**Round mobile robot base for research labs**

**Who and why**
- University and industrial labs want a ready indoor wheeled base, so that they can work on navigation instead of building vehicles.
- We are a specialist maker selling direct and through a few dealers. Labs open, rewire and repair these machines themselves.
- 100 a year. Middle price: cost matters, but less than reliability.

**Size and mass**
- Turns on the spot within a 470 mm circle.
- At most 420 mm high over the controls, 550 mm with the aerial.
- At most 28 kg.

**Performance**
- Carries 5 kg of users' equipment, bolted on top with M6 screws.
- 1 m/s; starts and stops at 2 m/s² with that load.
- Runs six hours of mixed driving and computing; recharges overnight.
- Rolls over 10 mm door sills.
- Resolves wheel travel to 0.1 mm.

**Sensing and safety**
- Detects walls and furniture all round, from 0.3 to 5 m.
- Feels contact all round.
- A stop button on top cuts drive power while the computer keeps running.
- Withstands 200 N on the stop button, and 200 N from someone leaning on the top near its front.
- The batteries stay put when it hits a wall at full speed, forwards or backwards.

**Must fit**
- EBX single-board computer, 203 x 146 mm, holes on 193.04 x 135.89 mm; 2.5 inch disk.
- Mains 100 to 240 V by an IEC 60320 C14 inlet; exposed metal earthed.

**Use and service**
- Dry indoor floors.
- Batteries exchanged without tools.

**Our shop and suppliers**
- Assembly hall, small machine room and electronics bench. Outside firms supply castings, mouldings, printed parts, gears, sheet metal, machined parts, circuit boards, harnesses, rubber and finishing.

## Design

**One circle, and what has to go in it**

The 470 mm circle decides the layout first. A base with two driven wheels turns about the middle of its axle. If the axle sits 60 mm off the centre of a body of 206 mm radius, the swept circle is 2 x (206 + 60) = 532 mm, which is too large. So the axle goes through the centre, with one wheel on each side and a castor at the rear.

The batteries are the largest things inside. The computer, disk and radio take 18.5 W, or about 22 W before their converter. I allow 5 W for the other electronics and 10 W for driving, and round up to 40 W. Six hours then need 240 Wh. Two 12 V, 12 Ah lead-acid batteries, used to 80 %, give 230 Wh and fall short. Two of 17 Ah give 326 Wh. They weigh 12 kg, so they also serve as ballast.

They could lie flat, one on the other, above the castor's mounting. That mounting reaches 67.5 mm, so the stack's centre would be 143 mm up and its top at 219 mm. Standing on end, one on each side of the castor beam, they have their centre at 107 mm and both slide out through one rear door. That sets the lower body: 258 mm wide, with its top at 209 mm. The 200 mm wheels just pass under the drum that stands on it.

**Stopping without falling on its nose**

I put the centre of mass at 26 mm behind the axle and 135 mm up, to be checked on the first unit. The castor lifts when braking exceeds 9.81 x 26/135 = 1.9 m/s². With 5 kg at deck height over the axle, the limit is 9.81 x 650/(25 x 135 + 5 x 349) = 1.25 m/s². The brief asks for 2.

Moving the batteries back would cure this, but they would have to go about 33 mm. Their outer corners would then be 213 mm from the centre, outside the bumper. A second rigid castor in front would lift the drive wheels on every sill.

So I add two 50 mm acetal rollers under the nose, 2 mm off the floor, on a sprung arm. The robot nods by 0.8° and lands on them. At 2 m/s² with the payload they carry about 27 N. The spring holds the arm on its lower stop up to 55 N, so in a normal stop it behaves as a solid foot. At a sill it gives way, and the arm's 21° of swing lifts the rollers by 13 mm.

A 200 N push on the stop button, 150 mm ahead of the axle, puts (30 - 6.4)/0.141 = 167 N on the rollers. The arm then goes to its upper stop. The nose dips by 15 mm, and the pan keeps about 5 mm off the floor.

**Getting torque past the batteries**

Thirty kilograms at 2 m/s² need 60 N, plus about 6 N of rolling drag: 3.3 N m a wheel for half a second. The simplest drive is a gearmotor in line with each wheel, but with its encoder it is 118 mm long and would run straight through a battery. I put the motors 68 mm ahead of the axle, between the batteries' front stops and the bulkhead, and bridge the distance with spur gears.

A 22-tooth pinion and an 87-tooth gear of module 1.25 fit the 68.125 mm centre distance and give 3.95:1. The gearhead's 0.65 N m becomes about 2.4 N m continuous at the wheel. The current limit allows 5 N m for the first half second. At 1 m/s the motor turns at 95.5 x 3.95 x 6 = 2,263 rpm out of its 4,000, which leaves room for a sagging battery. At 5 N m the peak tooth force is only 92 N.

A 500-line encoder on the wheel would resolve 628/2000 = 0.31 mm. On the motor it resolves 0.013 mm.

Each gear pair runs in grease between a milled plate and a milled case. Each holds one 6901 bearing, and their middles are only 17 mm apart. The wheel overhangs the outer one by 20 mm. With 130 N on the wheel and 65 N of sideways scrub, the outer bearing takes (130 x 37 + 65 x 100)/17 = 665 N, against a static rating of about 1.4 kN.

**A bump at full speed**

If the bumper stops the robot in 5 mm, the mean deceleration is 100 m/s², and the two batteries push with 1.2 kN. The door's four latches hold 4 x 150 = 600 N. So a steel bar, 25 x 5 mm, drops into slots of the pan and the drum floor behind each battery. Loaded evenly along its battery, a 3 mm bar would see about 400 MPa, above its yield of 355; at 5 mm it sees 400 x (3/5)² = 144 MPa, or 288 at twice the mean force. Only its tongue is milled down to 3 mm, because the pan's slots lie close to its edge. The door then only has to press the bars in place, and everything still comes out by hand. Forwards, each battery bears on a flange of its divider. At 3 mm the flange would see about 103 MPa for the mean force, and a peak of twice that would begin to bend it. So the dividers are 4 mm thick, for 103 x (3/4)² = 58 MPa, or 116 at the same peak.

**Sixteen flat sides**

Ultrasonic transducers see glass and chair legs at low cost. With 16 facets each side is 75.6 mm wide, and a 43 mm transducer with its 50 mm backing board fits behind it. With 24, only 46 mm would remain where that board stands. Flat facets also suit a brake press; a rolled cylinder would need a flat seat for every transducer. One ranging module serves all sixteen in turn. At 5 m an echo takes 29 ms, so a full round takes about half a second. A rubber bumper with six pressure strips runs round the drum below them.

**Making a hundred a year**

A hundred bodies cannot carry the cost of large moulds. The body is 5052 sheet, laser-cut and bent with an inside radius of one thickness: 1.5 mm for the drum walls, 1.9 mm for the chassis and covers, 3 mm for the drum floor and deck, 4 mm for the dividers. The two drum walls are the same piece. Clinched nuts and studs make repeated opening possible. Where bearings, dowels or gear centres matter I mill 6061 plate; gears and axles are steel. Motors, castor, latches, charger, switches and connectors are bought.

Assembly starts on the pan: bulkhead with nose roller and power board, then the castor beam with both dividers, charger and castor. Each drive is built on the bench and bolted on from outside, with enough lead for its plugs to come out through the side wall. The drum floor, walls, front cover, wheels, boards, computer tray, control panel and deck follow; batteries and door come last. The leads to the front cover and deck hang in loops, so both can be lifted off before they are unplugged.

**Against the brief**

- Turning circle: met at 424 mm. The castor sets it: trailing, its wheels reach 212 mm from the centre, about 10 mm beyond the bumper's flats.
- Height: met, 375 mm (of 420) over the stop button and 494 mm (of 550) with the aerial. Mass: met at 25.7 kg (of 28); the sums here take 25, which changes no verdict.
- Payload: met, 49 N on a deck that bears 200 N. 1 m/s: met at 2,263 of 4,000 rpm.
- 2 m/s²: not yet met. The wheel torque suffices, 3.3 N m against 5, and the rollers catch the nod. But this draws about 3.7 A for half a second, and the 3 A bridge may exceed its rating for only 0.2 s; a larger one must replace it. The gearhead too runs above its continuous rating; to be tested. A payload at the front holes would press the rollers with 61 N, past the spring's 55 N, and the nose would dip further, at most by the 13 mm to the arm's upper stop.
- Six hours: met, 326 Wh against 240. Overnight charging: met; with the robot's own draw, 17 Ah at about 2.5 A takes seven hours plus topping up. It charges only while switched on.
- 10 mm sill: to be tested. From rest against the sill, with the payload over the axle, the drive presses the castor down with 294 x 65/230 = 83 N, and each drive wheel needs (294 - 83) x 0.0436/2 = 4.6 N m. A payload at the front holes raises that to the full 5 N m of the peak, which lasts only half a second, so it then needs a run-up. Backwards, with the payload over the axle, the drive presses down the rollers instead, with only 294 x 22/185 = 35 N; each drive wheel then needs (294 - 35) x 0.0436/2 = 5.6 N m, more than the peak, so this takes a run-up too.
- Wheel travel: met at 0.013 mm while the drive pulls one way. Missed on each reversal, where backlash in the spur pair alone loses about 0.3 mm at the tread, and the gearhead's comes on top. Each hub needs an encoder of its own, with at least 628/(4 x 0.1) = 1,570 lines; room for it beside the gear case has to be found.
- Sensing from 0.3 to 5 m: within the module's 0.15 to 10.7 m, if the sonar board ends its blanking early; gaps between beams to be tested.
- Contact all round: missed for low objects and for overhanging edges. The bumper feels only what crosses its band, 213 to 229 mm above the floor. Pressure strips must also go round the lower body at toe height and round the drum's rim; how the low ones pass the wheels and castor, and come away with the battery door, has to be worked out.
- Stop button: met; its relay cuts the motor supply alone.
- 200 N on the deck: met. A 100 mm strip over the 303 mm span, less its M6 hole, sees 105 MPa against a yield of 193; it sags by about 7 mm, with 12 mm free above the computer. 200 N on the button: not shown. As a 75 mm strip over 232 mm, less the button's hole, the 1.9 mm panel sees about 370 MPa; its front edge helps, but not surely enough. It needs 3 mm sheet, and then a test.
- Batteries in a bump: to be tested both ways. At twice the mean force the rear bars see 288 MPa, against a yield of 355, and the front stops 116 against 193. The test must also show that the pan holds behind the bars' slots, which lie close to its edge.
- Computer, disk, inlet and M6 holes: met, with posts on 193.04 x 135.89 mm, disk holes on 76.6 x 61.72 mm, a C14 inlet to a 100-240 V charger, and five 6.6 mm holes.
- Earthing: missed for the drum, deck, control panel, door, drives, wheels, castor beam, nose bracket and roller arm. Earth leads reach the front cover, the pan and the charger; the others rely on screws, latches and the wheels' bearings to make contact through coatings and grease. Each of these needs its own earth lead, on metal bared of its coating, and the door's must unplug by hand; the wheels need a sliding contact. How the leads run past the sonar ribbons, with slack enough to lift the deck and control panel, and where the door's plug sits, has to be worked out. The model below has neither the hub encoders, nor the further pressure strips, nor these earth leads and contacts, nor the larger bridges and thicker panel; all of them must be in it before it is released.
- Battery exchange without tools: met with a spare that already has its leads and plug; a bare battery needs spanners.
- Price: not costed; parts at 100 a year and assembly hours have to be added up before release.

design.py (build123d, millimetres) builds the pieces and their assembly, and ends with product, the parts list, where each made piece names the folder of its shop programs. Its other words: bodies: what moves as one, the first standing still; joins: how the copies of a body hold; joints: a tree, each at 0 in the pose drawn; stops: copies that meet at the end of a range; couples: gears, screws, belts and cables; rolls: how it runs on the floor; springs: their two ends; cables: drawn only; order: each copy with the way it comes from, and how far; show: about six seconds of the product at work; along: threaded on before the wire is fixed; carries: the load of its use; yearly: how many are made in a year; spec: the ratings, loads, sizes and flows of such a product; drives: what moves each axis; tools: tool points with their payload; tolerances: datums, sizes and fits that matter, by piece. Part 1 of 4:

FILE: design.py
"""Differential-drive research base: a 16-sided sonar drum with a PC under its deck, on a battery box with two wheels and a castor."""
import math

from build123d import *


# ---- Stock and standard holes
THIN, SHEET, PLATE = 1.52, 1.9, 3.04  # 5052 sheet; each bend's inside radius is one thickness
BOARD, BOARD_CORNER = 1.6, 2
CLEAR = {2: 2.1, 2.5: 2.8, 3: 3.4, 4: 4.5, 5: 5.5}
PITCH = {2.5: 0.45, 3: 0.5, 4: 0.7, 5: 0.8}
CLINCH = {3: (4.2, 6.3, 1.5), 4: (5.4, 7.9, 2)}  # shank, body, height
LOCK_NUT = {3: (5.5, 2.4, 4), 4: (7, 3.2, 5), 5: (8, 4.7, 6.2), 6: (10, 5.2, 7)}  # ISO 10511: across flats, hexagon, height
SUNK_HEAD = 2.24  # ISO 10642 head, in thread diameters
LEAD_IN = 0.3
STANDOFF_DEPTH, STANDOFF_UNDERCUT, TAG_T = 6, 0.75, 0.8

# ---- Lower body
BELLY, BODY_TOP, BODY_HALF = 15, 209, 129
PAN_TOP = BELLY + SHEET
DOOR_X, DOOR_CORNER_X, TAIL_X = -110, -143, -167
COVER_X, COVER_CORNER_X, NOSE_X = 120, 137, 171
NOSE_HALF = 47
COVER_HALF = BODY_HALF + SHEET
PANEL_TOP = BODY_TOP - 0.5  # door and cover pass under the drum floor
WALL_END_X, RELIEF_X, RAMP_X, RAMP_ANGLE = 134, 94, 96, 25
COVER_HEEL, COVER_CHIN, COVER_NOSE = 28, 34, 49  # the cover's lower edge rises with the ramp
LIP = 19  # top flange of the side walls
FLOOR_SCREWS = [(x, s * (BODY_HALF - 11.5)) for s in (-1, 1) for x in (-90, -30, 30, 90)]
COVER_SCREWS = [(126.5, 65), (126.5, 190)]  # x, z
DOOR_NOTCH, CASTOR_ROOM = 51, 52
DOOR_GAP = 0.6  # to the side walls, so that the latches draw against the foam
NOSE_SLANT = math.degrees(math.atan2(NOSE_X - COVER_CORNER_X, COVER_HALF - NOSE_HALF))
TAIL_SLANT = math.degrees(math.atan2(DOOR_CORNER_X - TAIL_X, BODY_HALF))
INLET_AT, ON_AT, OFF_AT = (52, 170), (28, 143), (56, 143)  # along the right front facet, height
LAMP_AT = (-30, 150)  # on the nose
EARTH_AT, COVER_EARTH_AT = (45, -10), (-30, 190)  # studs in the pan and in the nose
INLET_CUT, INLET_PITCH = (27.5, 20), 40  # IEC 60320 C14
PUSH_D, PUSH_TRAVEL, LAMP_D = 16, 2, 8
LATCH_X, LATCH_Z = -116, (44, 172)
LATCH_T, LATCH_WIRE, LATCH_PIVOT, LATCH_BAIL_Z, LATCH_THROW, LATCH_HOOK = 0.7, 1.5, 4.4, 3.2, 3, 9.2
LATCH_RIVETS, CATCH_RIVETS = [(-6.5, 0), (-13, 0)], [(LATCH_HOOK + 4.5, -3.5), (LATCH_HOOK + 4.5, 3.5)]

# ---- Battery bays, bulkhead and castor beam; all but the beam's tip inside the lower body
BATTERY = (181, 76, 167)  # 12 V 17 Ah case; it stands on end, terminals toward the door
BAY_Y, DIVIDER_T, DIVIDER_X, STOP_X, STOP_Y, STOP_Z = 47.5, 4, (-118, 20), 30, 100, (40, 165)
BATTERY_X, BATTERY_Y, BATTERY_Z = -57, BAY_Y + BATTERY[1] / 2, PAN_TOP + BATTERY[0] / 2
POST, POST_T, POST_SUNK, BATTERY_TAG_L, TAG_BARREL_Z = (78, 25), 2.5, 7, 16, 2.6
FUSE_AT, FUSE_L, FUSE_LEAD_Z = (-34, POST[1] + POST_T / 2 + TAG_BARREL_Z), 34, 8  # on each battery's face, beside its plus post
STRAP, STRAP_T, STRAP_LOOP = (80, 25), 1, 30
SOCKET_X, SOCKET_Y, SOCKET_Z, SOCKET_TAB = DIVIDER_X[0] - 2 * DIVIDER_T, 22.5, 185, (4, 22)  # the tab's free end, and its height
XT60_BODY, XT60_NOSE, XT60_CUT, XT60_SCREWS, XT60_PITCH, XT60_FLANGE = (16, 8.4), (13.6, 6), (16.5, 9), 25, 7.2, 2.5  # XT60 with panel flange
XT60_BACK, XT60_MOUTH, XT60_DEPTH, XT60_GRIP = 9, 5, 8, 14
LEAD_CLIP_AT, CLIP_EYE = (-20, 180), 9.2  # x, z
HOLD_DOWN_Z, HOLD_DOWN_Y, FOOT_Y = 200.5, 68, 22
DIVIDER_STUDS, NUT_ACCESS_D = [(x, 30) for x in (-95, -40, 9)], 14
PAD, PAD_R, PAD_T, DOOR_PAD, DOOR_PAD_T, DOOR_PAD_Y = (80, 20), 3, 4, (110, 10), 6, 80  # about 0.5 clear of the battery in the bay, squeezed by 1.5 at the door
KEEPER_W, KEEPER_H, KEEPER_T, KEEPER_TONGUE, KEEPER_R, KEEPER_PLAY = 25, 196, 5, 12, 1, 1.5
KEEPER_X = BATTERY_X - (BATTERY[2] + PLATE) / 2  # the middle of its tongue, which is thinner
BULKHEAD_X, BULKHEAD_HALF, BULKHEAD_NECK = 92, 121.5, (108, 192)  # it stands close to the pan's folds; its top passes between the lips
BULKHEAD_FRONT = BULKHEAD_X + SHEET
BULKHEAD_SCREWS = [(BULKHEAD_FRONT - 11.5, y) for y in (-85, 0, 85)]
BULKHEAD_FOOT, BULKHEAD_STUDS = 34, [(BULKHEAD_FRONT - 26, y) for _, y in BULKHEAD_SCREWS]
BULKHEAD_GROMMETS, BULKHEAD_GROMMET_D = [(-92, 152), (92, 182), (-75, 186), (92, 152), (84, 56)], 20
CHARGER, CHARGER_X, CHARGER_HOLES = (76, 54, 105), -108, (56, 68)
BEAM_T, BEAM_FRONT, BEAM_SCREWS_X, BEAM_TAP_DEPTH = 9.5, -50, (-110, -62), 13

# ---- Castor
CASTOR_X, CASTOR_H, CASTOR_D, CASTOR_W, CASTOR_TREAD, CASTOR_TRAIL = -166, 58, 50, 46, 16, 20
CASTOR_PLATE, CASTOR_PLATE_T, CASTOR_PITCH = 26, 4, (15, 15)  # the plate is made to order for the beam's screws
BEAM_CORNER_X, BEAM_TIP_X, BEAM_TIP_HALF = -159, -179, 18
BEAM_TOP = CASTOR_H + BEAM_T

# ---- Sprung roller under the nose: it stands just off the floor, catches a hard stop and rises over a sill
ROLLER_D, ROLLER_W, ROLLER_EDGE, ROLLER_LIFT, ROLLER_GAP, ROLLER_BORE = 50, 9.5, 1, 2, 0.2, 5.1
ARM_AT, ARM_L, ARM_END, ARM_BAR, ARM_SWING = (104.5, ROLLER_D / 2 + ROLLER_LIFT), 36.5, 6, (25.4, 9.525), 21  # x, z of the pivot
ROLLER_PIN, ROLLER_PIN_L, ROLLER_PIN_PLAY, SPACER_L = 5, 50, 0.3, 10
PIN_GUIDE, PIN_SEAT_D = (5.1, 15), 4.98  # an ISO 2338 m6 pin slides through the guide and is pressed into the seat behind it
BRACKET_HALF, BRACKET_FRONT, BRACKET_LOW, BRACKET_ROOF, BRACKET_FLANGE = 23, 150, 21.5, 66.5, (43, 58)  # the flange's outer edge and top
BRACKET_SCREWS = [(s * 35, z) for s in (-1, 1) for z in (31, 50)]  # y, z
RAMP_NOTCH = (9, 52)  # from the ramp's foot, width
SPRING_ARM, SPRING_D, SPRING_WIRE, SPRING_COILS, SPRING_FREE, SPRING_SEAT = 21.5, 18, 2, 9, 59, (18.5, 3)  # 55 N at the roller, 75 N at the upper stop
SPRING_X, SPRING_Z = ARM_AT[0] + SPRING_ARM, ARM_AT[1] + ARM_BAR[1] / 2 - SPRING_SEAT[1]

# ---- Wheels; the places along the axle are measured from the middle of the robot
WHEEL_D, WHEEL_W, WHEEL_FACE, TYRE_T = 200, 14, 178, 5
AXLE_Z = WHEEL_D / 2
WHEEL_BORE, WHEEL_PCD, WHEEL_SINK = 24, 48, (11, 4)
WHEEL_WEB, WHEEL_DISH_D = 7, 176
CAP_D, CAP_T = 16, 3.6

# ---- Gear case behind each wheel
MODULE, PINION_TEETH, GEAR_TEETH, BACKLASH = 1.25, 22, 87, 0.08
MOTOR_X = MODULE * (PINION_TEETH + GEAR_TEETH) / 2
WHEEL_TURN = 9 * 360 / GEAR_TEETH
MOTOR_D, GEARHEAD_L, MOTOR_L, ENCODER_L = 42, 34, 66, 18
MOTOR_PILOT, MOTOR_PCD, MOTOR_SHAFT, MOTOR_SHAFT_L, MOTOR_SHOULDER = 22, 35, 8, 18, (10, 3)
CIRCLIP_AT, CIRCLIP_T, CIRCLIP_GROOVE = 16, 0.8, (7.6, 0.9)  # DIN 471 on 8 mm
PLUG_ROOM, PILOT_LEAD_IN, TOOTH_LEAD_IN = (21.5, 8), 0.5, 1  # the motor's plugs pass a notch in the side wall: height, radius
BEARING_BORE, BEARING_D, BEARING_W, BEARING_LIP_D, SHOULDER_D = 12, 24, 6, 21, 18  # 6901
END_FLOAT = 0.2  # of the outer bearing in its seat
MOTOR_PLATE_T, CASE_H, CASE_ROOM, CASE_BOSS_D, CASE_BOSS_H = 8, 15, 11, 36, 19
CASE_R, CASE_LOBE_R, CASE_EAR_R, GEAR_ROOM_R, PINION_ROOM_R = 60, 26, 5.5, 57, 16.5
CASE_SCREWS = [(65 * math.cos(math.radians(a)), 65 * math.sin(math.radians(a))) for a in (32.5, 90, 180, 270, 327.5)]
CASE_SINK, DOWELS, DOWEL_D, DOWEL_L, DOWEL_DEPTH = (8, 2), [(-45, -45), (70, 22)], 4, 14, 8
DOWEL_SLIP_D, DOWEL_POSITION = 4.03, 0.02  # the ISO 2338 m6 dowels stay in the plate, and the case slides over them
CASE_AT = BODY_HALF + MOTOR_PLATE_T
AXLE_AT, COLLAR, GEAR_W, PINION_W = CASE_AT - BEARING_W, 1, 9, 10
PINION_HUB_D, PINION_RECESS_D, PINION_SEAT = 14, 16, CIRCLIP_AT - MOTOR_SHOULDER[1]
PINION_L = MOTOR_PLATE_T + (CASE_ROOM + PINION_W) / 2 - MOTOR_SHOULDER[1]
GEAR_HOLES = (6, 62, 24)  # count, circle, diameter
HUB_AT = CASE_AT + CASE_ROOM + BEARING_W
HUB_NOSE, HUB_NECK, HUB_FLANGE, HUB_SPIGOT = 3, (26, 8), (62, WHEEL_FACE - WHEEL_WEB - HUB_AT), 3
HUB_L = HUB_FLANGE[1] + HUB_SPIGOT
AXLE_L = HUB_AT + HUB_L - 0.5 - AXLE_AT  # ends short of the hub, so that the cap clamps
AXLE_SEAT_D, AXLE_END_D, SPIGOT_D, PINION_BORE = 12.01, 11.97, 23.96, 8.03  # bearings and gear sit on k6; the others slide
AXLE_TAP_DEPTH = 14
KEY, KEY_SUNK, KEYWAY_TO = 4, 2.5, 7.8  # DIN 6885 on 12 mm
GEAR_KEY, HUB_KEY = (12, 8), (33, 14)  # middle from the axle's inner end, length
MOTOR_KEY, MOTOR_KEY_SUNK, MOTOR_KEYWAY_TO = 2, 1.2, 5  # DIN 6885 on 8 mm

# ---- Drum
FACETS, APOTHEM, RIM = 16, 190, 346
STEP = 360 / FACETS
FACET_W = 2 * APOTHEM * math.tan(math.radians(STEP / 2))
FLOOR_TOP = BODY_TOP + PLATE
INSIDE = APOTHEM - THIN
RIM_FLANGE, RIM_FLANGE_W, RIM_SCREW_R = 14, 66, 182.5
WALLS = (13 * STEP, 5 * STEP)  # first facet of the front and of the rear half
LAP, SEAM_SCREW, SEAM_Z = 13.5, 8, (249, 302)
SONAR_Z, SONAR_OPENING, SONAR_SCREWS = 254, 37, [(20, -20), (-20, 20)]
TRANSDUCER_D, TRANSDUCER_T, SONAR_STANDOFF, CUSHION_BORE, CUSHION_T = 43, 10.5, 15, 25, 6
CLIP_Z, CLIP_FACETS = 300, (4, 5, 6, 7)
BUMPER_Z, BUMPER_H, CARRIER_T, CARRIER_L, BUMPER_PROUD, BUMPER_JOINT = 221, 16, 5, 74, 7, 9.5 * STEP + 3
STRIP_H, STRIP_T, LEAD_HOLE, LEAD_FLANGE, LEAD_FACETS = 10, 4, 5, 8, (1, 3, 5)
CARRIER_R, CARRIER_HOLE = 0.5, LEAD_FLANGE + 0.5
FLOOR_BUSHES, FLOOR_BUSH_D = [(143, -28), (143, 28), (56, -84)], 20

# ---- Deck and control panel
DECK_TOP, CONTROL_TOP, SPLIT_X = RIM + PLATE, RIM + SHEET, 115
DECK_FACETS, CONTROL_FACETS = (3, 5, 7, 9, 11, 13), (14, 0, 2)
SLOT_X, SLOT_W = -158, 10
PAYLOAD_HOLES, PAYLOAD_D = [(x, y) for x in (-103, 96) for y in (-126, 126)] + [(93, 9)], 6.6
PILOT_HOLES, PILOT_D = [(7 + k * pitch, y) for y, pitch in ((136, 61.5), (64, 55.5)) for k in (-1, 0, 1)], 2.5
DECK_POSTS, DECK_POST_L = [(x, y) for x in (-119, 72) for y in (-84, 50)] + [(x, -102) for x in (-127, -8)], 6  # clinched flush, for accessories under the deck
ANTENNA_AT, ANTENNA_THREAD = (-8, 166), 6.35  # SMA, 1/4-36
WIRE_PORT_AT, WIRE_PORT_D, LAN_AT, LAN_CUT = (-77, -138), 12, (-59, -138), (15, 19)
VIDEO_AT, TOGGLE_AT, KEYBOARD_AT = (-41.5, -145), (-22, -146), (-2.5, -146)
SERIAL_AT = [(15.5 + 12.7 * k, -145) for k in range(3)]
TOGGLE_D, TOGGLE_TILT, TOGGLE_PIVOT, TOGGLE_WASHER_T = 12, 13, 5, 1.5
KEYBOARD_D, KEYBOARD_PITCH = 13, 22
DE9, DA15 = (16.3, 25), (24.7, 33.3)  # IEC 60807-3 socket shells: length, screw pitch
D_WIDTH, D_WALL, D_PLUG, D_CUT = 7.9, 0.4, 1.4, 2.2  # a plug's shell and the cut-out are larger by these
STOP_AT, STOP_D, STOP_PLATE, STOP_PLATE_T, STOP_RISE, STOP_TRAVEL = (150, 22), 22, 37, 3, 24, 4
HOST_AT, JOYSTICK_AT = (151, -5.5), (151, -24.5)
VENT_D, VENT_GRID, VENT_AT = 4.8, 4.85, (127, -44)
FAN_AT, FAN_S, FAN_T, FAN_PITCH = (141, 65.5), 40, 10, 32
TAB_Y, TAB_DROP, TAB_RELIEF = (-127, -39), 36, (6.5, 3)
BEEPER_AT, BEEPER_PITCH = (-80, CONTROL_TOP - 22), 34  # y, z

# ---- Computer tray
TRAY, TRAY_AT, TRAY_LIP, TRAY_LIFT, TRAY_POST_R = (216, 240), (-5, 4), 12, 90, 127
TRAY_Z = FLOOR_TOP + TRAY_LIFT
PC_AT, PC_SIZE, PC_PITCH, PC_LIFT = (-5, -28), (203, 146), (193.04, 135.89), 8  # EBX, 5.25 inch single-board computer
DISK_AT, DISK, DISK_PITCH, DISK_OFFSET, DISK_TAP = (-8, 82), (100.2, 69.85, 9.5), (76.6, 61.72), 2.2, 3  # SFF-8201, 2.5 inch disk
RADIO_AT, RADIO_PITCH, CONVERTER_AT, CONVERTER_PITCH, UNIT_T = (74, 68), 46, (-5, -96), 90, 10

# ---- Boards, with their plugs in board coordinates
BACKING, BACKING_HOLE = 50, 6
BACKING_PLUGS = {"ribbon": (0, -13), "transducer": (0, 14)}
SONAR_BOARD, SONAR_BOARD_PITCH, SONAR_BOARD_LIFT = 132, 120, 10
SONAR_HEADER_OUT, SONAR_HEADER_ALONG = 59, (-36, -12, 12, 36)
SONAR_PLUGS = {"link": (0, -31), "ranger": (0, 31), "pulse": (47, 45)}
RANGER, RANGER_PITCH, RANGER_LIFT = (56, 45), (49, 38), 15
CONTROLLER, CONTROLLER_PITCH, CONTROLLER_X, CONTROLLER_LIFT = (70, 104), (60, 94), -114, 40
CONTROLLER_PLUGS = {"power": (28, 14), "sonar": (28, -14), "right encoder": (13, -45), "left encoder": (-11, -45), "pc": (-14, -33),
                    "host": (-15, 45), "joystick": (9, 45), **{f"bumper {k}": (-29, 31 - 12 * k) for k in range(6)}}
POWER, POWER_PITCH, POWER_Z, POWER_LIFT = (170, 100), (80, 90), 120, 10
POWER_X = BULKHEAD_X + POWER_LIFT
POWER_POSTS = [(j * POWER_PITCH[0], k * POWER_PITCH[1] / 2) for j in (-1, 0, 1) for k in (-1, 1)]
POWER_PLUGS = {"right motor": (-75, 18), "left motor": (75, 18), "battery": (75, -2), "charger": (75, -22), "panel": (-78, -2), "stop": (-78, -19),
               "pc": (-78, -33), "fan": (-34, -45), "beeper": (-23, -45), "control": (54, -42)}
BATTERY_PEGS, BATTERY_PEG_D = [(s * 6.17, -3) for s in (-1, 1)], 3  # of the Mega-Fit header
BRIDGES, BRIDGE_HOLE, BRIDGE_TAB, BRIDGE_Z = (-28, 28), 19.5, 1.6, POWER_Z + POWER[1] / 2 + 0.5
BRIDGE_PAD_T, BRIDGE_BUSH_T = 0.25, 1.2
SINK_L, SINK_BASE, SINK_H, SINK_REACH, SINK_FINS, SINK_FIN_T = 100, 5, 25, 38, (13, 22, 36), 2
SINK_Z, SINK_SCREWS = BRIDGE_Z + BRIDGE_PAD_T, [(-35, 15), (35, 15)]

UP, DOWN = (Align.CENTER, Align.CENTER, Align.MIN), (Align.CENTER, Align.CENTER, Align.MAX)


# ---- Helpers
def polar(r, angle):
    return r * math.cos(math.radians(angle)), r * math.sin(math.radians(angle))


def corners(pitch, middle=(0, 0)):
    return [(middle[0] + a * pitch[0] / 2, middle[1] + b * pitch[1] / 2) for a in (-1, 1) for b in (-1, 1)]


def facing(point, angle):
    """An upright plane that looks along the compass angle: x to the right as seen from outside, y up."""
    return Plane(point, x_dir=polar(1, angle + 90), z_dir=polar(1, angle))


def facet(angle, r=APOTHEM):
    return facing(polar(r, angle), angle)


def tail(y, inward=0):
    """A point on the V of the battery door, or inward of it."""
    return TAIL_X + abs(y) * math.tan(math.radians(TAIL_SLANT)) + inward / math.cos(math.radians(TAIL_SLANT)), y


def side_wall(side, y=BODY_HALF):
    """On the left (1) or right (-1) wall: x forward, z outward."""
    return Plane((0, side * y, 0), x_dir=(1, 0, 0), z_dir=(0, side, 0))


# ---- Hole patterns that two pieces share
PAN_STUDS = [(x, s * y) for x, y in DIVIDER_STUDS for s in (-1, 1)] + BULKHEAD_STUDS
KEEPER_SLOTS = [(KEEPER_X, s * BATTERY_Y) for s in (-1, 1)]
SOCKET_SCREWS = [SOCKET_Y + s * XT60_SCREWS / 2 for s in (-1, 1)]
WALL_SCREW_ANGLES = [first + k * STEP for first in WALLS for k in range(0, FACETS // 2, 2)]
LEAD_ANGLES = sorted((first + k * STEP) % 360 for first in WALLS for k in LEAD_FACETS)
SONAR_BOARD_POSTS = [polar(SONAR_BOARD_PITCH / math.sqrt(2), 45 + 90 * k + STEP / 2) for k in range(4)]
TRAY_POSTS = [polar(TRAY_POST_R, k * STEP) for k in (2.5, 5.5, 10.5, 13.5)]  # between the ribbons
FLOOR_POSTS = SONAR_BOARD_POSTS + corners(CONTROLLER_PITCH, (CONTROLLER_X, 0)) + TRAY_POSTS
RADIO_SCREWS = [(RADIO_AT[0] + s * RADIO_PITCH / 2, RADIO_AT[1]) for s in (-1, 1)]
CONVERTER_SCREWS = [(CONVERTER_AT[0] + s * CONVERTER_PITCH / 2, CONVERTER_AT[1]) for s in (-1, 1)]
DECK_PORT_SCREWS = [(x, y + s * pitch / 2) for (x, y), pitch in [(KEYBOARD_AT, KEYBOARD_PITCH), *[(p, DE9[1]) for p in (VIDEO_AT, *SERIAL_AT)]] for s in (-1, 1)]
CONTROL_PORT_SCREWS = [(x + s * shell[1] / 2, y) for (x, y), shell in ((HOST_AT, DE9), (JOYSTICK_AT, DA15)) for s in (-1, 1)]
FAN_SCREWS = [(FAN_AT[0] + x, FAN_AT[1] + y) for x, y in (polar(FAN_PITCH / math.sqrt(2), 45 + 90 * k + STEP) for k in range(4))]
BACKING_SCREWS = [(-x, y) for x, y in SONAR_SCREWS]
BRIDGE_SCREW_X = POWER_X + BOARD + BRIDGE_HOLE - BULKHEAD_FRONT
RIGHT_FACET = facing((COVER_CORNER_X, -COVER_HALF), -NOSE_SLANT)
LEFT_FACET = facing((NOSE_X, NOSE_HALF), NOSE_SLANT)
NOSE = facing((NOSE_X, 0), 0)


def bent(line, t):
    """Section of bent sheet: one face follows the line, the metal lies to its left."""
    points = [Vector(p) for p in line]
    ways = [(b - a).normalized() for a, b in zip(points, points[1:])]
    lefts = [Vector(-w.Y, w.X) for w in ways]
    mitres = [p + (a + b) * (t / (1 + a.dot(b))) for p, a, b in zip(points[1:], lefts, lefts[1:])]
    with BuildSketch() as section:
        Polygon(*points, points[-1] + lefts[-1] * t, *mitres[::-1], points[0] + lefts[0] * t, align=None)
        for p, q, a, b in zip(points[1:], mitres, ways, ways[1:]):
            outer, inner = (p, q) if a.cross(b).Z > 0 else (q, p)
            fillet(section.vertices().sort_by_distance(outer)[0], 2 * t)
            fillet(section.vertices().sort_by_distance(inner)[0], t)
    return section.sketch


def both_sides(half):
    """A whole outline from its left half."""
    return [*half, *[(x, -y) for x, y in half[::-1]]]


def d_shape(length, width):
    """Outline of a D-subminiature shell, sides at 10 degrees."""
    with BuildSketch() as outline:
        Trapezoid(length + 0.7, width, 80)
        fillet(outline.vertices(), 0.28 * width)
    return outline.sketch


def toothed(teeth):
    """Involute spur outline, 20 degrees, a tooth on +x."""
    pitch = MODULE * teeth / 2
    base, root, tip = pitch * math.cos(math.radians(20)), pitch - 1.25 * MODULE, pitch + MODULE
    involute = lambda r: math.degrees(math.tan(math.acos(base / r)) - math.acos(base / r))
    half = lambda r: 90 / teeth - math.degrees(BACKLASH / 2 / pitch) + involute(pitch) - involute(max(r, base))
    start = max(root, base)
    with BuildSketch() as outline:
        with BuildLine():
            for k in range(teeth):
                a, b = 360 * k / teeth, 360 * (k + 1) / teeth
                for s in (-1, 1):
                    ThreePointArc(*[polar(r, a + s * half(r)) for r in (start, pitch, tip)])
                    if start > root:
                        Line(polar(root, a + s * half(root)), polar(start, a + s * half(root)))
                RadiusArc(polar(tip, a - half(tip)), polar(tip, a + half(tip)), -tip)
                RadiusArc(polar(root, a + half(root)), polar(root, b - half(root)), -root)
        make_face()
    return outline.sketch


def case_outline():
    """Gear, motor and screw ears, joined by their common tangents."""
    rounds = [((MOTOR_X, 0), CASE_LOBE_R), (CASE_SCREWS[0], CASE_EAR_R), (CASE_SCREWS[1], CASE_EAR_R), ((0, 0), CASE_R), (CASE_SCREWS[2], CASE_EAR_R),
              (DOWELS[0], CASE_EAR_R), (CASE_SCREWS[3], CASE_EAR_R), (CASE_SCREWS[4], CASE_EAR_R)]
    normals = [math.degrees(math.atan2(q[1] - p[1], q[0] - p[0]) - math.acos((r - s) / math.dist(p, q))) for (p, r), (q, s) in zip(rounds, rounds[1:] + rounds[:1])]
    with BuildSketch() as outline:
        with BuildLine():
            for k, (p, r) in enumerate(rounds):
                q, s = rounds[(k + 1) % len(rounds)]
                CenterArc(p, r, normals[k - 1], (normals[k] - normals[k - 1]) % 360)
                Line(Vector(p) + polar(r, normals[k]), Vector(q) + polar(s, normals[k]))
        make_face()
    return outline.sketch


def round_the_drum(r, start, end, gap=0.0):
    """The corners of the drum's outline at apothem r between two angles; the ends stop short by gap."""
    on = lambda a: Vector(polar(r / math.cos(math.radians((a + STEP / 2) % STEP - STEP / 2)), a))
    points = [on(start), *[on(STEP * (k + 0.5)) for k in range(-FACETS, 2 * FACETS) if start + 0.1 < STEP * (k + 0.5) < end - 0.1], on(end)]
    return [points[0] + (points[1] - points[0]).normalized() * gap, *points[1:-1], points[-1] + (points[-2] - points[-1]).normalized() * gap]


# ---- Lower body
def make_chassis():
    """Pan, both side walls and the ramp under the nose, from one blank."""
    ramp_half, ramp_l = BODY_HALF - 6, (NOSE_X - 3 - RAMP_X) / math.cos(math.radians(RAMP_ANGLE))
    ramp = Plane((RAMP_X, 0, BELLY), x_dir=(1, 0, 0)).rotated((0, -RAMP_ANGLE, 0))
    with BuildPart() as chassis:
        channel = [(-BODY_HALF + LIP, BODY_TOP), (-BODY_HALF, BODY_TOP), (-BODY_HALF, BELLY), (BODY_HALF, BELLY), (BODY_HALF, BODY_TOP), (BODY_HALF - LIP, BODY_TOP)]
        extrude(Plane.YZ.offset(DOOR_X) * bent(channel, SHEET), WALL_END_X - DOOR_X)
        with BuildSketch(Plane.XZ):
            Polygon((RELIEF_X, 0), (WALL_END_X, 0), (WALL_END_X, COVER_CHIN), (RELIEF_X, BELLY + 2 * SHEET + 0.5), align=None)
        extrude(amount=BODY_HALF, both=True, mode=Mode.SUBTRACT)
        rise = polar(ramp_l, RAMP_ANGLE)
        extrude(Plane.XZ * bent([(RELIEF_X - 2, BELLY), (RAMP_X, BELLY), (RAMP_X + rise[0], BELLY + rise[1])], SHEET), ramp_half, both=True)
        with BuildSketch(ramp):  # the ramp follows the slanted corners of the front cover
            corner = (COVER_CORNER_X - RAMP_X) / math.cos(math.radians(RAMP_ANGLE))
            for s in (-1, 1):
                Polygon((corner, s * ramp_half), (ramp_l, s * NOSE_HALF), (ramp_l, s * ramp_half), align=None)
            with Locations((RAMP_NOTCH[0], 0)):  # for the nose roller
                RectangleRounded(ramp_l, RAMP_NOTCH[1], 1, align=(Align.MIN, Align.CENTER))
        extrude(amount=2 * SHEET, both=True, mode=Mode.SUBTRACT)
        with BuildSketch(Plane.XY.offset(BELLY)):  # shelf under the batteries' ends; it centres the door
            edge = BODY_HALF - SHEET - 0.3
            Polygon(*both_sides([(DOOR_X, ramp_half), (DOOR_X - 3, ramp_half), (DOOR_X - 3, edge), (DOOR_CORNER_X + 4, edge), (DOOR_CORNER_X + 2, edge - 2), tail(DOOR_NOTCH, SHEET + 0.6)]), align=None)
            with Locations(*KEEPER_SLOTS):
                RectangleRounded(PLATE + KEEPER_PLAY, KEEPER_TONGUE + KEEPER_PLAY, KEEPER_PLAY / 2, mode=Mode.SUBTRACT)
        extrude(amount=SHEET, dir=(0, 0, 1))
        with Locations((CASTOR_X, 0, PAN_TOP)):
            Hole(CASTOR_ROOM, SHEET)
        with Locations(*[(x, y, PAN_TOP) for x, y in (*PAN_STUDS, EARTH_AT)]):  # the studs are clinched flush with the underside
            Hole(2, SHEET)
        with Locations(*[(x, y, BODY_TOP) for x, y in FLOOR_SCREWS]):
            Hole(CLINCH[4][0] / 2, SHEET)
        for side in (-1, 1):
            with BuildSketch(side_wall(side)):
                with Locations((MOTOR_X, -side * AXLE_Z)):
                    Circle(MOTOR_D / 2 + 3.5)
                    with Locations((0, -side * PLUG_ROOM[0])):
                        Circle(PLUG_ROOM[1])
                with Locations(*[(x, y - side * AXLE_Z) for x, y in CASE_SCREWS], *[(x, -side * z) for x, z in COVER_SCREWS]):
                    Circle(CLINCH[4][0] / 2)
                with Locations(*[(LATCH_X + x, y - side * z) for x, y in CATCH_RIVETS for z in LATCH_Z]):
                    Circle(CLEAR[2] / 2)
            extrude(amount=-SHEET, mode=Mode.SUBTRACT)
    return chassis.part


def make_left_divider():
    """Inner wall of a battery bay, with the foot, the hold-down, the front stop and a tab for the battery's socket."""
    inner = BAY_Y - DIVIDER_T
    with BuildPart() as divider:
        section = [(FOOT_Y, PAN_TOP), (BAY_Y, PAN_TOP), (BAY_Y, HOLD_DOWN_Z), (HOLD_DOWN_Y, HOLD_DOWN_Z)]
        extrude(Plane.YZ.offset(DIVIDER_X[0]) * bent(section, DIVIDER_T), DIVIDER_X[1] - DIVIDER_X[0])
        extrude(Plane.XY.offset(STOP_Z[0]) * bent([(DIVIDER_X[1], inner), (STOP_X + DIVIDER_T, inner), (STOP_X + DIVIDER_T, STOP_Y)], DIVIDER_T), STOP_Z[1] - STOP_Z[0])
        tab = bent([(DIVIDER_X[0] + 1, BAY_Y), (SOCKET_X, BAY_Y), (SOCKET_X, SOCKET_TAB[0])], DIVIDER_T)
        extrude(Plane.XY.offset(SOCKET_Z) * tab, SOCKET_TAB[1] / 2, both=True)
        with BuildSketch(Plane.YZ.offset(SOCKET_X)):
            with Locations((SOCKET_Y, SOCKET_Z)):
                RectangleRounded(*XT60_CUT, 0.5)
            with Locations(*[(y, SOCKET_Z) for y in SOCKET_SCREWS]):
                Circle(1.5)
        extrude(amount=DIVIDER_T, mode=Mode.SUBTRACT)
        with BuildSketch(Plane.XZ.offset(-BAY_Y)):  # air round the charger
            with Locations((-80, 125), (-20, 125)):
                RectangleRounded(52, 76, 10)
            with Locations((-20, 55)):
                RectangleRounded(52, 36, 10)
        extrude(amount=DIVIDER_T, mode=Mode.SUBTRACT)
        with Locations(*[facing((x, BAY_Y, CASTOR_H + BEAM_T / 2), 90) for x in BEAM_SCREWS_X]):
            CounterSinkHole(2.4, 2 * SUNK_HEAD, DIVIDER_T, 90)
        with Locations(facing((LEAD_CLIP_AT[0], BAY_Y, LEAD_CLIP_AT[1]), 90)):
            CounterSinkHole(CLEAR[3] / 2, 1.5 * SUNK_HEAD, DIVIDER_T, 90)
        with Locations(*[(x, y, PAN_TOP + DIVIDER_T) for x, y in DIVIDER_STUDS]):
            Hole(CLEAR[4] / 2, DIVIDER_T)
    return divider.part


def make_right_divider():
    with BuildPart() as divider:
        add(make_left_divider())
        mirror(about=Plane.XZ, mode=Mode.REPLACE)
    return divider.part


def make_bulkhead():
    """Ties the pan to the drum floor and carries the power board and the nose roller."""
    with BuildPart() as bulkhead:
        section = [(BULKHEAD_FRONT - BULKHEAD_FOOT, PAN_TOP), (BULKHEAD_FRONT, PAN_TOP), (BULKHEAD_FRONT, BODY_TOP), (BULKHEAD_FRONT - LIP, BODY_TOP)]
        extrude(Plane.XZ * bent(section, SHEET), BULKHEAD_HALF, both=True)
        with BuildSketch(Plane.YZ.offset(BULKHEAD_FRONT)):
            with Locations(*[(s * (BULKHEAD_NECK[0] + LIP), BULKHEAD_NECK[1] + LIP) for s in (-1, 1)]):
                RectangleRounded(2 * LIP, 2 * LIP, 4)
        extrude(amount=-LIP, mode=Mode.SUBTRACT)
        with Locations(*[(x, y, BODY_TOP) for x, y in BULKHEAD_SCREWS]):
            Hole(CLINCH[4][0] / 2, SHEET)
        with Locations(*[(x, y, PAN_TOP + SHEET) for x, y in BULKHEAD_STUDS]):
            Hole(CLEAR[4] / 2, SHEET)
        with BuildSketch(Plane.YZ.offset(BULKHEAD_X)):
            with Locations(*BULKHEAD_GROMMETS):
                Circle(BULKHEAD_GROMMET_D / 2)
            with Locations(*[(y, POWER_Z + z) for y, z in POWER_POSTS]):
                Circle(CLINCH[3][0] / 2)
            with Locations(*[(y, SINK_Z + z) for y, z in SINK_SCREWS], *BRACKET_SCREWS):
                Circle(CLEAR[4] / 2)
        extrude(amount=SHEET, mode=Mode.SUBTRACT)
    return bulkhead.part


def make_front_cover():
    facet_l = math.hypot(NOSE_X - COVER_CORNER_X, COVER_HALF - NOSE_HALF)
    corner, crease = (2 * SHEET * math.tan(math.radians(a / 2)) + 0.2 for a in (90 - NOSE_SLANT, NOSE_SLANT))
    with BuildPart() as cover:
        plan = both_sides([(COVER_X, COVER_HALF), (COVER_CORNER_X, COVER_HALF), (NOSE_X, NOSE_HALF)])[::-1]
        extrude(Plane.XY.offset(COVER_CHIN) * bent(plan, SHEET), PANEL_TOP - COVER_CHIN)
        for plane, start, way in ((RIGHT_FACET, 0, 1), (LEFT_FACET, facet_l, -1)):  # the lower edge climbs to the nose
            with BuildSketch(plane):
                Polygon(*[(start + way * s, z) for s, z in ((corner, COVER_CHIN), (facet_l + 5, COVER_CHIN), (facet_l + 5, COVER_NOSE), (facet_l - crease, COVER_NOSE))][::way], align=None)
            extrude(amount=3 * SHEET, both=True, mode=Mode.SUBTRACT)
        with Locations((NOSE_X, 0, COVER_NOSE)):
            Box(10, 2 * NOSE_HALF - 2, 30, align=DOWN, mode=Mode.SUBTRACT)
        with BuildSketch(Plane.XZ.offset(BODY_HALF), Plane.XZ.offset(-COVER_HALF)):
            Polygon((COVER_X, COVER_HEEL), (COVER_CORNER_X - corner, COVER_CHIN), (COVER_X, COVER_CHIN), align=None)
        extrude(amount=SHEET)
        with BuildSketch(Plane.XZ):
            with Locations(*COVER_SCREWS):
                Circle(CLEAR[4] / 2)
        extrude(amount=COVER_HALF, both=True, mode=Mode.SUBTRACT)
        with BuildSketch(RIGHT_FACET):
            with Locations(INLET_AT):
                RectangleRounded(*INLET_CUT, 2)
                with GridLocations(INLET_PITCH, 0, 2, 1):
                    Circle(CLINCH[3][0] / 2)
            with Locations(ON_AT, OFF_AT):
                Circle(PUSH_D / 2 + 0.1)
        extrude(amount=-SHEET, mode=Mode.SUBTRACT)
        with Locations(NOSE.location * Location(LAMP_AT)):
            Hole(LAMP_D / 2 + 0.1, SHEET)
        with Locations(NOSE.location * Location(COVER_EARTH_AT)):
            Hole(2, SHEET)
    return cover.part


def make_battery_door():
    with BuildPart() as door:
        plan = [(DOOR_X - DOOR_GAP, BODY_HALF), tail(BODY_HALF), tail(0), tail(-BODY_HALF), (DOOR_X - DOOR_GAP, -BODY_HALF)]
        extrude(Plane.XY.offset(BELLY) * bent(plan, SHEET), PANEL_TOP - BELLY)
        with BuildSketch():  # the castor swings in this notch, and the door rests on the beam
            edge, square = Vector(tail(DOOR_NOTCH)), Vector(polar(15, -TAIL_SLANT))
            Polygon(*both_sides([(p.X, p.Y) for p in (edge + square, edge - square)]), align=None)
        extrude(amount=BEAM_TOP, dir=(0, 0, 1), mode=Mode.SUBTRACT)
        with BuildSketch(Plane.XZ):
            with Locations(*[(LATCH_X + x, z) for x, _ in LATCH_RIVETS for z in LATCH_Z]):
                Circle(CLEAR[2] / 2)
        extrude(amount=BODY_HALF, both=True, mode=Mode.SUBTRACT)
    return door.part


def make_battery_keeper():
    """Drops into slots of the pan and the drum floor behind a battery, and keeps a bump off the door's latches."""
    with BuildPart() as keeper:
        with BuildSketch(Plane.XY.offset(-PLATE / 2)):
            RectangleRounded(KEEPER_W, KEEPER_H, KEEPER_R, align=(Align.CENTER, Align.MIN))
        extrude(amount=KEEPER_T)
        with BuildSketch(Plane.XY.offset(-PLATE / 2)):  # milled thinner, as the pan's slot lies close to its edge
            RectangleRounded(KEEPER_TONGUE, 2 * SHEET, KEEPER_R)
        extrude(amount=PLATE)
    return keeper.part


def beam_outline():
    with BuildSketch() as outline:
        Polygon(*both_sides([(BEAM_FRONT, BAY_Y - DIVIDER_T), (BEAM_CORNER_X, BAY_Y - DIVIDER_T), (BEAM_TIP_X, BEAM_TIP_HALF)]), align=None)
        fillet(outline.vertices(), 2)
    return outline.sketch


def make_castor_beam():
    with BuildPart() as beam:
        extrude(beam_outline(), BEAM_T, dir=(0, 0, 1))
        with Locations(*[(x, y, BEAM_T) for x, y in corners(CASTOR_PITCH, (CASTOR_X, 0))]):
            CounterSinkHole(CLEAR[3] / 2, 1.5 * SUNK_HEAD, counter_sink_angle=90)
        with Locations(*[(x, y, BEAM_T) for x, y in corners(CHARGER_HOLES, (CHARGER_X, 0))]):
            Hole(2)
        with Locations(*[(x, y, BEAM_T) for x, y in PAN_STUDS[:2]]):  # a socket spanner reaches the dividers' rear nuts
            Hole(NUT_ACCESS_D / 2)
        with Locations(*[facing((x, s * (BAY_Y - DIVIDER_T), BEAM_T / 2), 90 * s) for x in BEAM_SCREWS_X for s in (-1, 1)]):
            Hole(2, BEAM_TAP_DEPTH)
            Hole(1.65, BEAM_TAP_DEPTH + 3)
    return beam.part


def foam_pad(size, thickness):
    with BuildPart() as pad:
        with BuildSketch():
            RectangleRounded(*size, PAD_R)
        extrude(amount=thickness)
    return pad.part


def make_bay_pad():
    """Faced with a slick film, on which the battery slides."""
    return foam_pad(PAD, PAD_T)


def make_door_pad():
    return foam_pad(DOOR_PAD, DOOR_PAD_T)


# ---- Nose roller
def make_roller_bracket():
    """Screwed to the bulkhead; the ends of its two slots stop the rollers' axle."""
    heel, outside, top = BULKHEAD_FRONT + 2 * SHEET, BRACKET_HALF + SHEET, BRACKET_ROOF + SHEET
    play = math.degrees(ROLLER_PIN_PLAY / 2 / ARM_L)
    with BuildPart() as bracket:
        flange = bent([(BULKHEAD_FRONT, BRACKET_FLANGE[0]), (BULKHEAD_FRONT, BRACKET_HALF), (heel + 1, BRACKET_HALF)], SHEET)
        extrude(Plane.XY.offset(BRACKET_LOW) * flange, BRACKET_FLANGE[1] - BRACKET_LOW, dir=(0, 0, 1))
        mirror(about=Plane.XZ)
        channel = bent([(outside, BRACKET_LOW), (outside, top), (-outside, top), (-outside, BRACKET_LOW)], SHEET)
        extrude(Plane.YZ.offset(heel) * channel, BRACKET_FRONT - heel, dir=(1, 0, 0))
        fillet(bracket.edges().filter_by(Axis.Y).group_by(Axis.X)[-1].group_by(Axis.Z)[0], 4)
        with BuildSketch(Plane.XZ):
            with Locations(ARM_AT):
                Circle((ROLLER_PIN + ROLLER_PIN_PLAY) / 2)
            with BuildLine(mode=Mode.PRIVATE):
                swing = CenterArc(ARM_AT, ARM_L, play, ARM_SWING - 2 * play)
            SlotArc(swing, ROLLER_PIN + ROLLER_PIN_PLAY)
        extrude(amount=outside, both=True, mode=Mode.SUBTRACT)
        with Locations(*[facing((BULKHEAD_FRONT + SHEET, y, z), 0) for y, z in BRACKET_SCREWS]):
            Hole(CLINCH[4][0] / 2, SHEET)
        with Locations((SPRING_X, 0, top)):
            Hole(3, SHEET)
    return bracket.part


def make_roller_arm():
    """Flat bar; its pivot lies on the y axis."""
    width, thick = ARM_BAR
    with BuildPart() as arm:
        with Locations((ARM_L / 2, 0, 0)):
            Box(ARM_L + 2 * ARM_END, width, thick)
        with Locations((SPRING_ARM, 0, thick / 2)):
            Hole(SPRING_SEAT[0] / 2, SPRING_SEAT[1])
        with Locations(*[facing((x, width / 2, 0), 90) for x in (0, ARM_L)]):
            CounterSinkHole(PIN_GUIDE[0] / 2, PIN_GUIDE[0] / 2 + LEAD_IN, PIN_GUIDE[1], counter_sink_angle=90)
            Hole(PIN_SEAT_D / 2)
    return arm.part


def make_nose_roller():
    with BuildPart() as roller:
        Cylinder(ROLLER_D / 2, ROLLER_W, align=UP)
        chamfer(roller.edges().filter_by(GeomType.CIRCLE), ROLLER_EDGE)
        with Locations((0, 0, ROLLER_W)):
            CounterSinkHole(ROLLER_BORE / 2, ROLLER_BORE / 2 + LEAD_IN, counter_sink_angle=90)
    return roller.part


def make_roller_spring():
    return ring(SPRING_D, SPRING_D - 2 * SPRING_WIRE, BRACKET_ROOF - SPRING_Z)


# ---- Drive
def make_motor_plate():
    """Carries the gearmotor and the inner bearing."""
    with BuildPart() as plate:
        extrude(case_outline(), MOTOR_PLATE_T)
        with Locations((0, 0, MOTOR_PLATE_T)):
            CounterBoreHole(BEARING_LIP_D / 2, BEARING_D / 2, BEARING_W)
            with Locations(*CASE_SCREWS):
                Hole(CLEAR[4] / 2)
            with Locations(*DOWELS):
                CounterSinkHole(DOWEL_D / 2, DOWEL_D / 2 + LEAD_IN, counter_sink_angle=90)
            with Locations((MOTOR_X, 0)):
                Hole(MOTOR_PILOT / 2)
                with PolarLocations(MOTOR_PCD / 2, 4, 45):
                    CounterSinkHole(CLEAR[4] / 2, 2 * SUNK_HEAD, counter_sink_angle=90)
        seats = plate.edges().filter_by(GeomType.CIRCLE).group_by(Axis.Z)[-1].filter_by(lambda e: e.is_closed and e.radius == BEARING_D / 2)
        chamfer(seats, 0.4)
        with Locations((MOTOR_X, 0)):
            Cone(MOTOR_PILOT / 2 + PILOT_LEAD_IN, MOTOR_PILOT / 2, PILOT_LEAD_IN, align=UP, mode=Mode.SUBTRACT)
    return plate.part


def gear_room():
    with BuildSketch() as room:
        Circle(GEAR_ROOM_R)
        with Locations((MOTOR_X, 0)):
            Circle(PINION_ROOM_R)
        fillet(room.vertices().filter_by(lambda v: abs(v.Y) > 1), 3)
    return room.sketch


def make_gear_case():
    """Closes the spur pair in grease and carries the outer bearing; its open face lies on z = 0."""
    with BuildPart() as case:
        extrude(case_outline(), CASE_H)
        Cylinder(CASE_BOSS_D / 2, CASE_BOSS_H, align=UP)
        extrude(gear_room(), CASE_ROOM, mode=Mode.SUBTRACT)
        Cylinder(BEARING_D / 2, CASE_ROOM + BEARING_W + END_FLOAT, align=UP, mode=Mode.SUBTRACT)
        Cylinder(BEARING_LIP_D / 2, CASE_BOSS_H, align=UP, mode=Mode.SUBTRACT)
        chamfer(case.edges().filter_by(GeomType.CIRCLE).filter_by(lambda e: abs(e.radius - BEARING_D / 2) < 0.01).sort_by(Axis.Z)[0], 0.4)
        with Locations(*[(x, y, CASE_H) for x, y in CASE_SCREWS]):
            CounterBoreHole(CLEAR[4] / 2, CASE_SINK[0] / 2, CASE_SINK[1])
        with Locations(*DOWELS):
            Cylinder(DOWEL_SLIP_D / 2, DOWEL_DEPTH, align=UP, mode=Mode.SUBTRACT)
            Cone(DOWEL_SLIP_D / 2 + LEAD_IN, DOWEL_SLIP_D / 2, LEAD_IN, align=UP, mode=Mode.SUBTRACT)
    return case.part


def axle_profile():
    """Diameter and place, from the inner end."""
    seats_end = HUB_AT - AXLE_AT
    return [(AXLE_SEAT_D - 1, 0), (AXLE_SEAT_D, 0.5), (AXLE_SEAT_D, BEARING_W), (SHOULDER_D - 2.5, BEARING_W), (SHOULDER_D - 2.5, BEARING_W + COLLAR), (AXLE_SEAT_D, BEARING_W + COLLAR),
            (AXLE_SEAT_D, seats_end), (AXLE_END_D, seats_end + 0.5), (AXLE_END_D, AXLE_L - 0.5), (AXLE_END_D - 1, AXLE_L)]


def turned(profile, bore=0):
    """Half section of a turned piece, in the plane of its axis."""
    with BuildSketch(Plane.XZ) as half:
        Polygon((bore / 2, profile[0][1]), *[(d / 2, z) for d, z in profile], (bore / 2, profile[-1][1]), align=None)
    return half.sketch


def make_axle():
    with BuildPart() as axle:
        revolve(turned(axle_profile()), Axis.Z)
        with Locations((0, 0, AXLE_L)):
            Hole(2.5, AXLE_TAP_DEPTH)
            Hole(2.1, AXLE_TAP_DEPTH + 3)
        with BuildSketch(Plane.YZ.offset(BEARING_BORE / 2 - KEY_SUNK)):
            for middle, length in (GEAR_KEY, HUB_KEY):
                with Locations((0, middle)):
                    SlotOverall(length, KEY, rotation=90)
        extrude(amount=KEY, mode=Mode.SUBTRACT)
    return axle.part


def keyed_bore(d, key, to):
    with BuildSketch() as bore:
        Circle(d / 2)
        Rectangle(to, key, align=(Align.MIN, Align.CENTER))
    return bore.sketch


def tooth_chamfer(teeth, z, way):
    """Section of what is turned off the tips at the face z, so that they find the mesh; the teeth lie that way from it."""
    tip = MODULE * (teeth + 2) / 2
    with BuildSketch(Plane.XZ) as corner:
        Polygon(*[(tip - TOOTH_LEAD_IN, z), (tip + 1, z), (tip + 1, z + way * (TOOTH_LEAD_IN + 1))][::way], align=None)
    return corner.sketch


def make_wheel_gear():
    with BuildPart() as gear:
        extrude(toothed(GEAR_TEETH), GEAR_W)
        revolve(tooth_chamfer(GEAR_TEETH, 0, 1), Axis.Z, mode=Mode.SUBTRACT)
        Cylinder(SHOULDER_D / 2, CASE_ROOM - COLLAR, align=UP)
        with PolarLocations(GEAR_HOLES[1] / 2, GEAR_HOLES[0]):
            Hole(GEAR_HOLES[2] / 2)
        extrude(keyed_bore(BEARING_BORE, KEY, KEYWAY_TO), CASE_ROOM, mode=Mode.SUBTRACT)
        Cone(BEARING_BORE / 2 + LEAD_IN, BEARING_BORE / 2, LEAD_IN, align=UP, mode=Mode.SUBTRACT)
    return gear.part

def make_pinion():
    """Its hub stands on the shaft's shoulder, and a circlip lies in its recess."""
    with BuildPart() as pinion:
        extrude(Plane.XY.offset(PINION_L - PINION_W) * toothed(PINION_TEETH), PINION_W)
        revolve(tooth_chamfer(PINION_TEETH, PINION_L, -1), Axis.Z, mode=Mode.SUBTRACT)
        Cylinder(PINION_HUB_D / 2, PINION_L - PINION_W, align=UP)
        with Locations((0, 0, PINION_L)):
            Hole(PINION_RECESS_D / 2, PINION_L - PINION_SEAT)
        extrude(keyed_bore(PINION_BORE, MOTOR_KEY, MOTOR_KEYWAY_TO), PINION_SEAT, mode=Mode.SUBTRACT)
        Cone(PINION_BORE / 2 + LEAD_IN, PINION_BORE / 2, LEAD_IN, align=UP, mode=Mode.SUBTRACT)
    return pinion.part


def hub_profile():
    (neck, neck_to), (flange, flange_to) = HUB_NECK, HUB_FLANGE
    return [(SHOULDER_D, 0), (SHOULDER_D, HUB_NOSE), (neck, HUB_NOSE), (neck, neck_to), (flange - 1, neck_to), (flange, neck_to + 0.5), (flange, flange_to - 0.5), (flange - 1, flange_to),
            (SPIGOT_D, flange_to), (SPIGOT_D, HUB_L - 0.5), (SPIGOT_D - 1, HUB_L)]


def make_hub():
    with BuildPart() as hub:
        revolve(turned(hub_profile()), Axis.Z)
        extrude(keyed_bore(BEARING_BORE, KEY, KEYWAY_TO), HUB_L, mode=Mode.SUBTRACT)
        Cone(BEARING_BORE / 2 + LEAD_IN, BEARING_BORE / 2, LEAD_IN, align=UP, mode=Mode.SUBTRACT)
        with PolarLocations(WHEEL_PCD / 2, 3):
            Hole(2.5)
    return hub.part


def make_axle_cap():
    with BuildPart() as cap:
        Cylinder(CAP_D / 2, CAP_T, align=UP)
        chamfer(cap.edges().sort_by(Axis.Z)[-1], 0.5)
        with Locations((0, 0, CAP_T)):
            CounterSinkHole(CLEAR[5] / 2, 2.5 * SUNK_HEAD, counter_sink_angle=90)
    return cap.part


def make_wheel():
    """A plain disc outside, dished toward the body; the inner edge of the rim lies on z = 0."""
    with BuildPart() as wheel:
        Cylinder(WHEEL_D / 2 - TYRE_T, WHEEL_W, align=UP)
        chamfer(wheel.edges().filter_by(GeomType.CIRCLE), 0.8)
        Cylinder(WHEEL_DISH_D / 2, WHEEL_W - WHEEL_WEB, align=UP, mode=Mode.SUBTRACT)
        with Locations((0, 0, WHEEL_W)):
            Hole(WHEEL_BORE / 2)
            with PolarLocations(WHEEL_PCD / 2, 3):
                CounterBoreHole(CLEAR[5] / 2, WHEEL_SINK[0] / 2, WHEEL_SINK[1])
        chamfer(wheel.edges().filter_by(GeomType.CIRCLE).filter_by(lambda e: abs(e.radius - WHEEL_BORE / 2) < 0.01).sort_by(Axis.Z)[0], 0.6)
    return wheel.part


def make_tyre():
    with BuildPart() as tyre:
        Cylinder(WHEEL_D / 2, WHEEL_W, align=UP)
        Hole(WHEEL_D / 2 - TYRE_T)
    return tyre.part


# ---- Drum
def make_drum_floor():
    with BuildPart() as floor:
        with BuildSketch():
            RegularPolygon(APOTHEM, FACETS, major_radius=False, rotation=STEP / 2)
            with Locations(*FLOOR_SCREWS, *BULKHEAD_SCREWS):
                Circle(CLEAR[4] / 2, mode=Mode.SUBTRACT)
            with Locations(*FLOOR_BUSHES):
                Circle(FLOOR_BUSH_D / 2, mode=Mode.SUBTRACT)
            with Locations(*FLOOR_POSTS):
                Circle(CLINCH[3][0] / 2, mode=Mode.SUBTRACT)
            with Locations(*[(x - (KEEPER_T - PLATE) / 2, y) for x, y in KEEPER_SLOTS]):
                RectangleRounded(KEEPER_T + KEEPER_PLAY, KEEPER_W + KEEPER_PLAY, KEEPER_PLAY / 2, mode=Mode.SUBTRACT)
        extrude(amount=PLATE)
        with Locations(*[Plane(polar(RIM_SCREW_R, a), z_dir=(0, 0, -1)) for a in WALL_SCREW_ANGLES]):  # flush, as door and cover slide under them
            CounterSinkHole(2.4, 2 * SUNK_HEAD, counter_sink_angle=90)
    return floor.part


def make_drum_wall():
    """Half the drum: eight facets from +x round to the left, and a tab that laps inside the other half."""
    half = FACETS // 2
    low, high = FLOOR_TOP + 2 * THIN, RIM - 2 * THIN
    plan = round_the_drum(APOTHEM, -STEP / 2, 180 - STEP / 2, 0.3)
    plan[-1:] = [plan[-1] + polar(0.3 - THIN / math.sin(math.radians(STEP)), 270 - STEP), Vector(-INSIDE, FACET_W / 2 - LAP)]
    foot = bent([(APOTHEM - RIM_FLANGE, FLOOR_TOP), (APOTHEM, FLOOR_TOP), (APOTHEM, low + 1)], THIN)
    rim = bent([(APOTHEM, high - 1), (APOTHEM, RIM), (APOTHEM - RIM_FLANGE, RIM)], THIN)
    with BuildPart() as wall:
        extrude(Plane.XY.offset(low) * bent(plan, THIN), high - low)
        extrude([face for k in range(half) for section in (foot, rim) for face in (Plane.XZ.rotated((0, 0, k * STEP)).offset(-RIM_FLANGE_W / 2) * section).faces()], RIM_FLANGE_W)
        for k in range(half):
            with BuildSketch(facet(k * STEP)):
                with Locations((0, SONAR_Z)):
                    Circle(SONAR_OPENING / 2)
                    with Locations(*SONAR_SCREWS):
                        Circle(CLEAR[3] / 2)
                if k in CLIP_FACETS:
                    with Locations((0, CLIP_Z)):
                        Circle(CLEAR[3] / 2)
                if k in LEAD_FACETS:
                    with Locations((0, BUMPER_Z)):
                        Circle(LEAD_HOLE / 2)
                if k == 0:
                    with Locations(*[(SEAM_SCREW - FACET_W / 2, z) for z in SEAM_Z]):
                        Circle(CLEAR[3] / 2)
            extrude(amount=-THIN, mode=Mode.SUBTRACT)
        with Locations(*[facet(180, INSIDE).location * Location((SEAM_SCREW - FACET_W / 2, z)) for z in SEAM_Z]):
            Hole(CLINCH[3][0] / 2, THIN)
        with Locations(*[(*polar(RIM_SCREW_R, k * STEP), z) for k in range(0, half, 2) for z in (RIM, FLOOR_TOP + THIN)]):
            Hole(CLINCH[4][0] / 2, THIN)
        with Locations(*[(*polar(RIM_SCREW_R, k * STEP), RIM) for k in range(1, half, 2)]):
            Hole(CLINCH[3][0] / 2, THIN)
    return wall.part


def make_sonar_cushion():
    """Foam with adhesive on both faces; it presses on the back of the transducer's case."""
    with BuildPart() as cushion:
        Cylinder(TRANSDUCER_D / 2, CUSHION_T, align=UP)
        Hole(CUSHION_BORE / 2)
    return cushion.part


def make_bumper_carrier():
    """Black rubber strip between the wall and the red cover, one to a facet; they stop just short of the corners."""
    with BuildPart() as carrier:
        with BuildSketch():
            RectangleRounded(CARRIER_L, BUMPER_H, CARRIER_R)
            Circle(CARRIER_HOLE / 2, mode=Mode.SUBTRACT)  # for a strip's lead
        extrude(amount=CARRIER_T)
    return carrier.part


def make_deck():
    with BuildPart() as deck:
        with BuildSketch():
            RegularPolygon(APOTHEM, FACETS, major_radius=False, rotation=STEP / 2)
            split(bisect_by=Plane.YZ.offset(SPLIT_X - 0.5), keep=Keep.BOTTOM)
            with Locations((SLOT_X - APOTHEM / 2, 0)):  # accessory wires leave here
                SlotOverall(APOTHEM, SLOT_W, mode=Mode.SUBTRACT)
            for spots, d in ((PAYLOAD_HOLES, PAYLOAD_D), (PILOT_HOLES, PILOT_D), (DECK_POSTS, CLINCH[3][0]), (DECK_PORT_SCREWS, CLEAR[2.5]),
                             ([ANTENNA_AT], 6.5), ([WIRE_PORT_AT], WIRE_PORT_D), ([TOGGLE_AT], TOGGLE_D + 0.2), ([KEYBOARD_AT], KEYBOARD_D + 0.4)):
                with Locations(*spots):
                    Circle(d / 2, mode=Mode.SUBTRACT)
            with Locations(LAN_AT):
                RectangleRounded(*LAN_CUT, 0.5, mode=Mode.SUBTRACT)
            with Locations(VIDEO_AT, *SERIAL_AT):
                add(d_shape(DE9[0] + D_CUT, D_WIDTH + D_CUT), rotation=90, mode=Mode.SUBTRACT)
        extrude(amount=PLATE)
        with Locations(*[(*polar(RIM_SCREW_R, k * STEP), PLATE) for k in DECK_FACETS]):
            CounterSinkHole(2.4, 2 * SUNK_HEAD, counter_sink_angle=90)
    return deck.part


def make_computer_tray():
    """Carries the computer above the sonar board; a lip turns up at each side."""
    (x, y), (length, width) = TRAY_AT, TRAY
    with BuildPart() as tray:
        section = [(y - width / 2, TRAY_Z + TRAY_LIP), (y - width / 2, TRAY_Z), (y + width / 2, TRAY_Z), (y + width / 2, TRAY_Z + TRAY_LIP)]
        extrude(Plane.YZ.offset(x) * bent(section, SHEET), length / 2, both=True)
        with BuildSketch(Plane.XY.offset(TRAY_Z)):
            with Locations(*TRAY_POSTS, *corners(DISK_PITCH, DISK_AT)):
                Circle(CLEAR[3] / 2)
            with Locations(*corners(PC_PITCH, PC_AT), *RADIO_SCREWS, *CONVERTER_SCREWS):
                Circle(CLINCH[3][0] / 2)
            with Locations(PC_AT):  # air under the board
                with GridLocations(56, 0, 3, 1):
                    RectangleRounded(40, 80, 10)
        extrude(amount=SHEET, mode=Mode.SUBTRACT)
    return tray.part


def vent_holes():
    """A wedge of holes over the beeper, and a round field over the fan."""
    wedge = [(VENT_AT[0] + VENT_GRID * j, VENT_AT[1] - VENT_GRID * k) for k in range(15) for j in range(k % 2, min(6, 14 - k) + 1, 2)]
    field = [(FAN_AT[0] + VENT_GRID * j, FAN_AT[1] + VENT_GRID * k) for k in range(-3, 4) for j in range(-3, 4) if (j + k) % 2 and math.hypot(j, k) < 3.7]
    return wedge + [p for p in field if min(math.dist(p, s) for s in FAN_SCREWS) > VENT_D + 1.5]
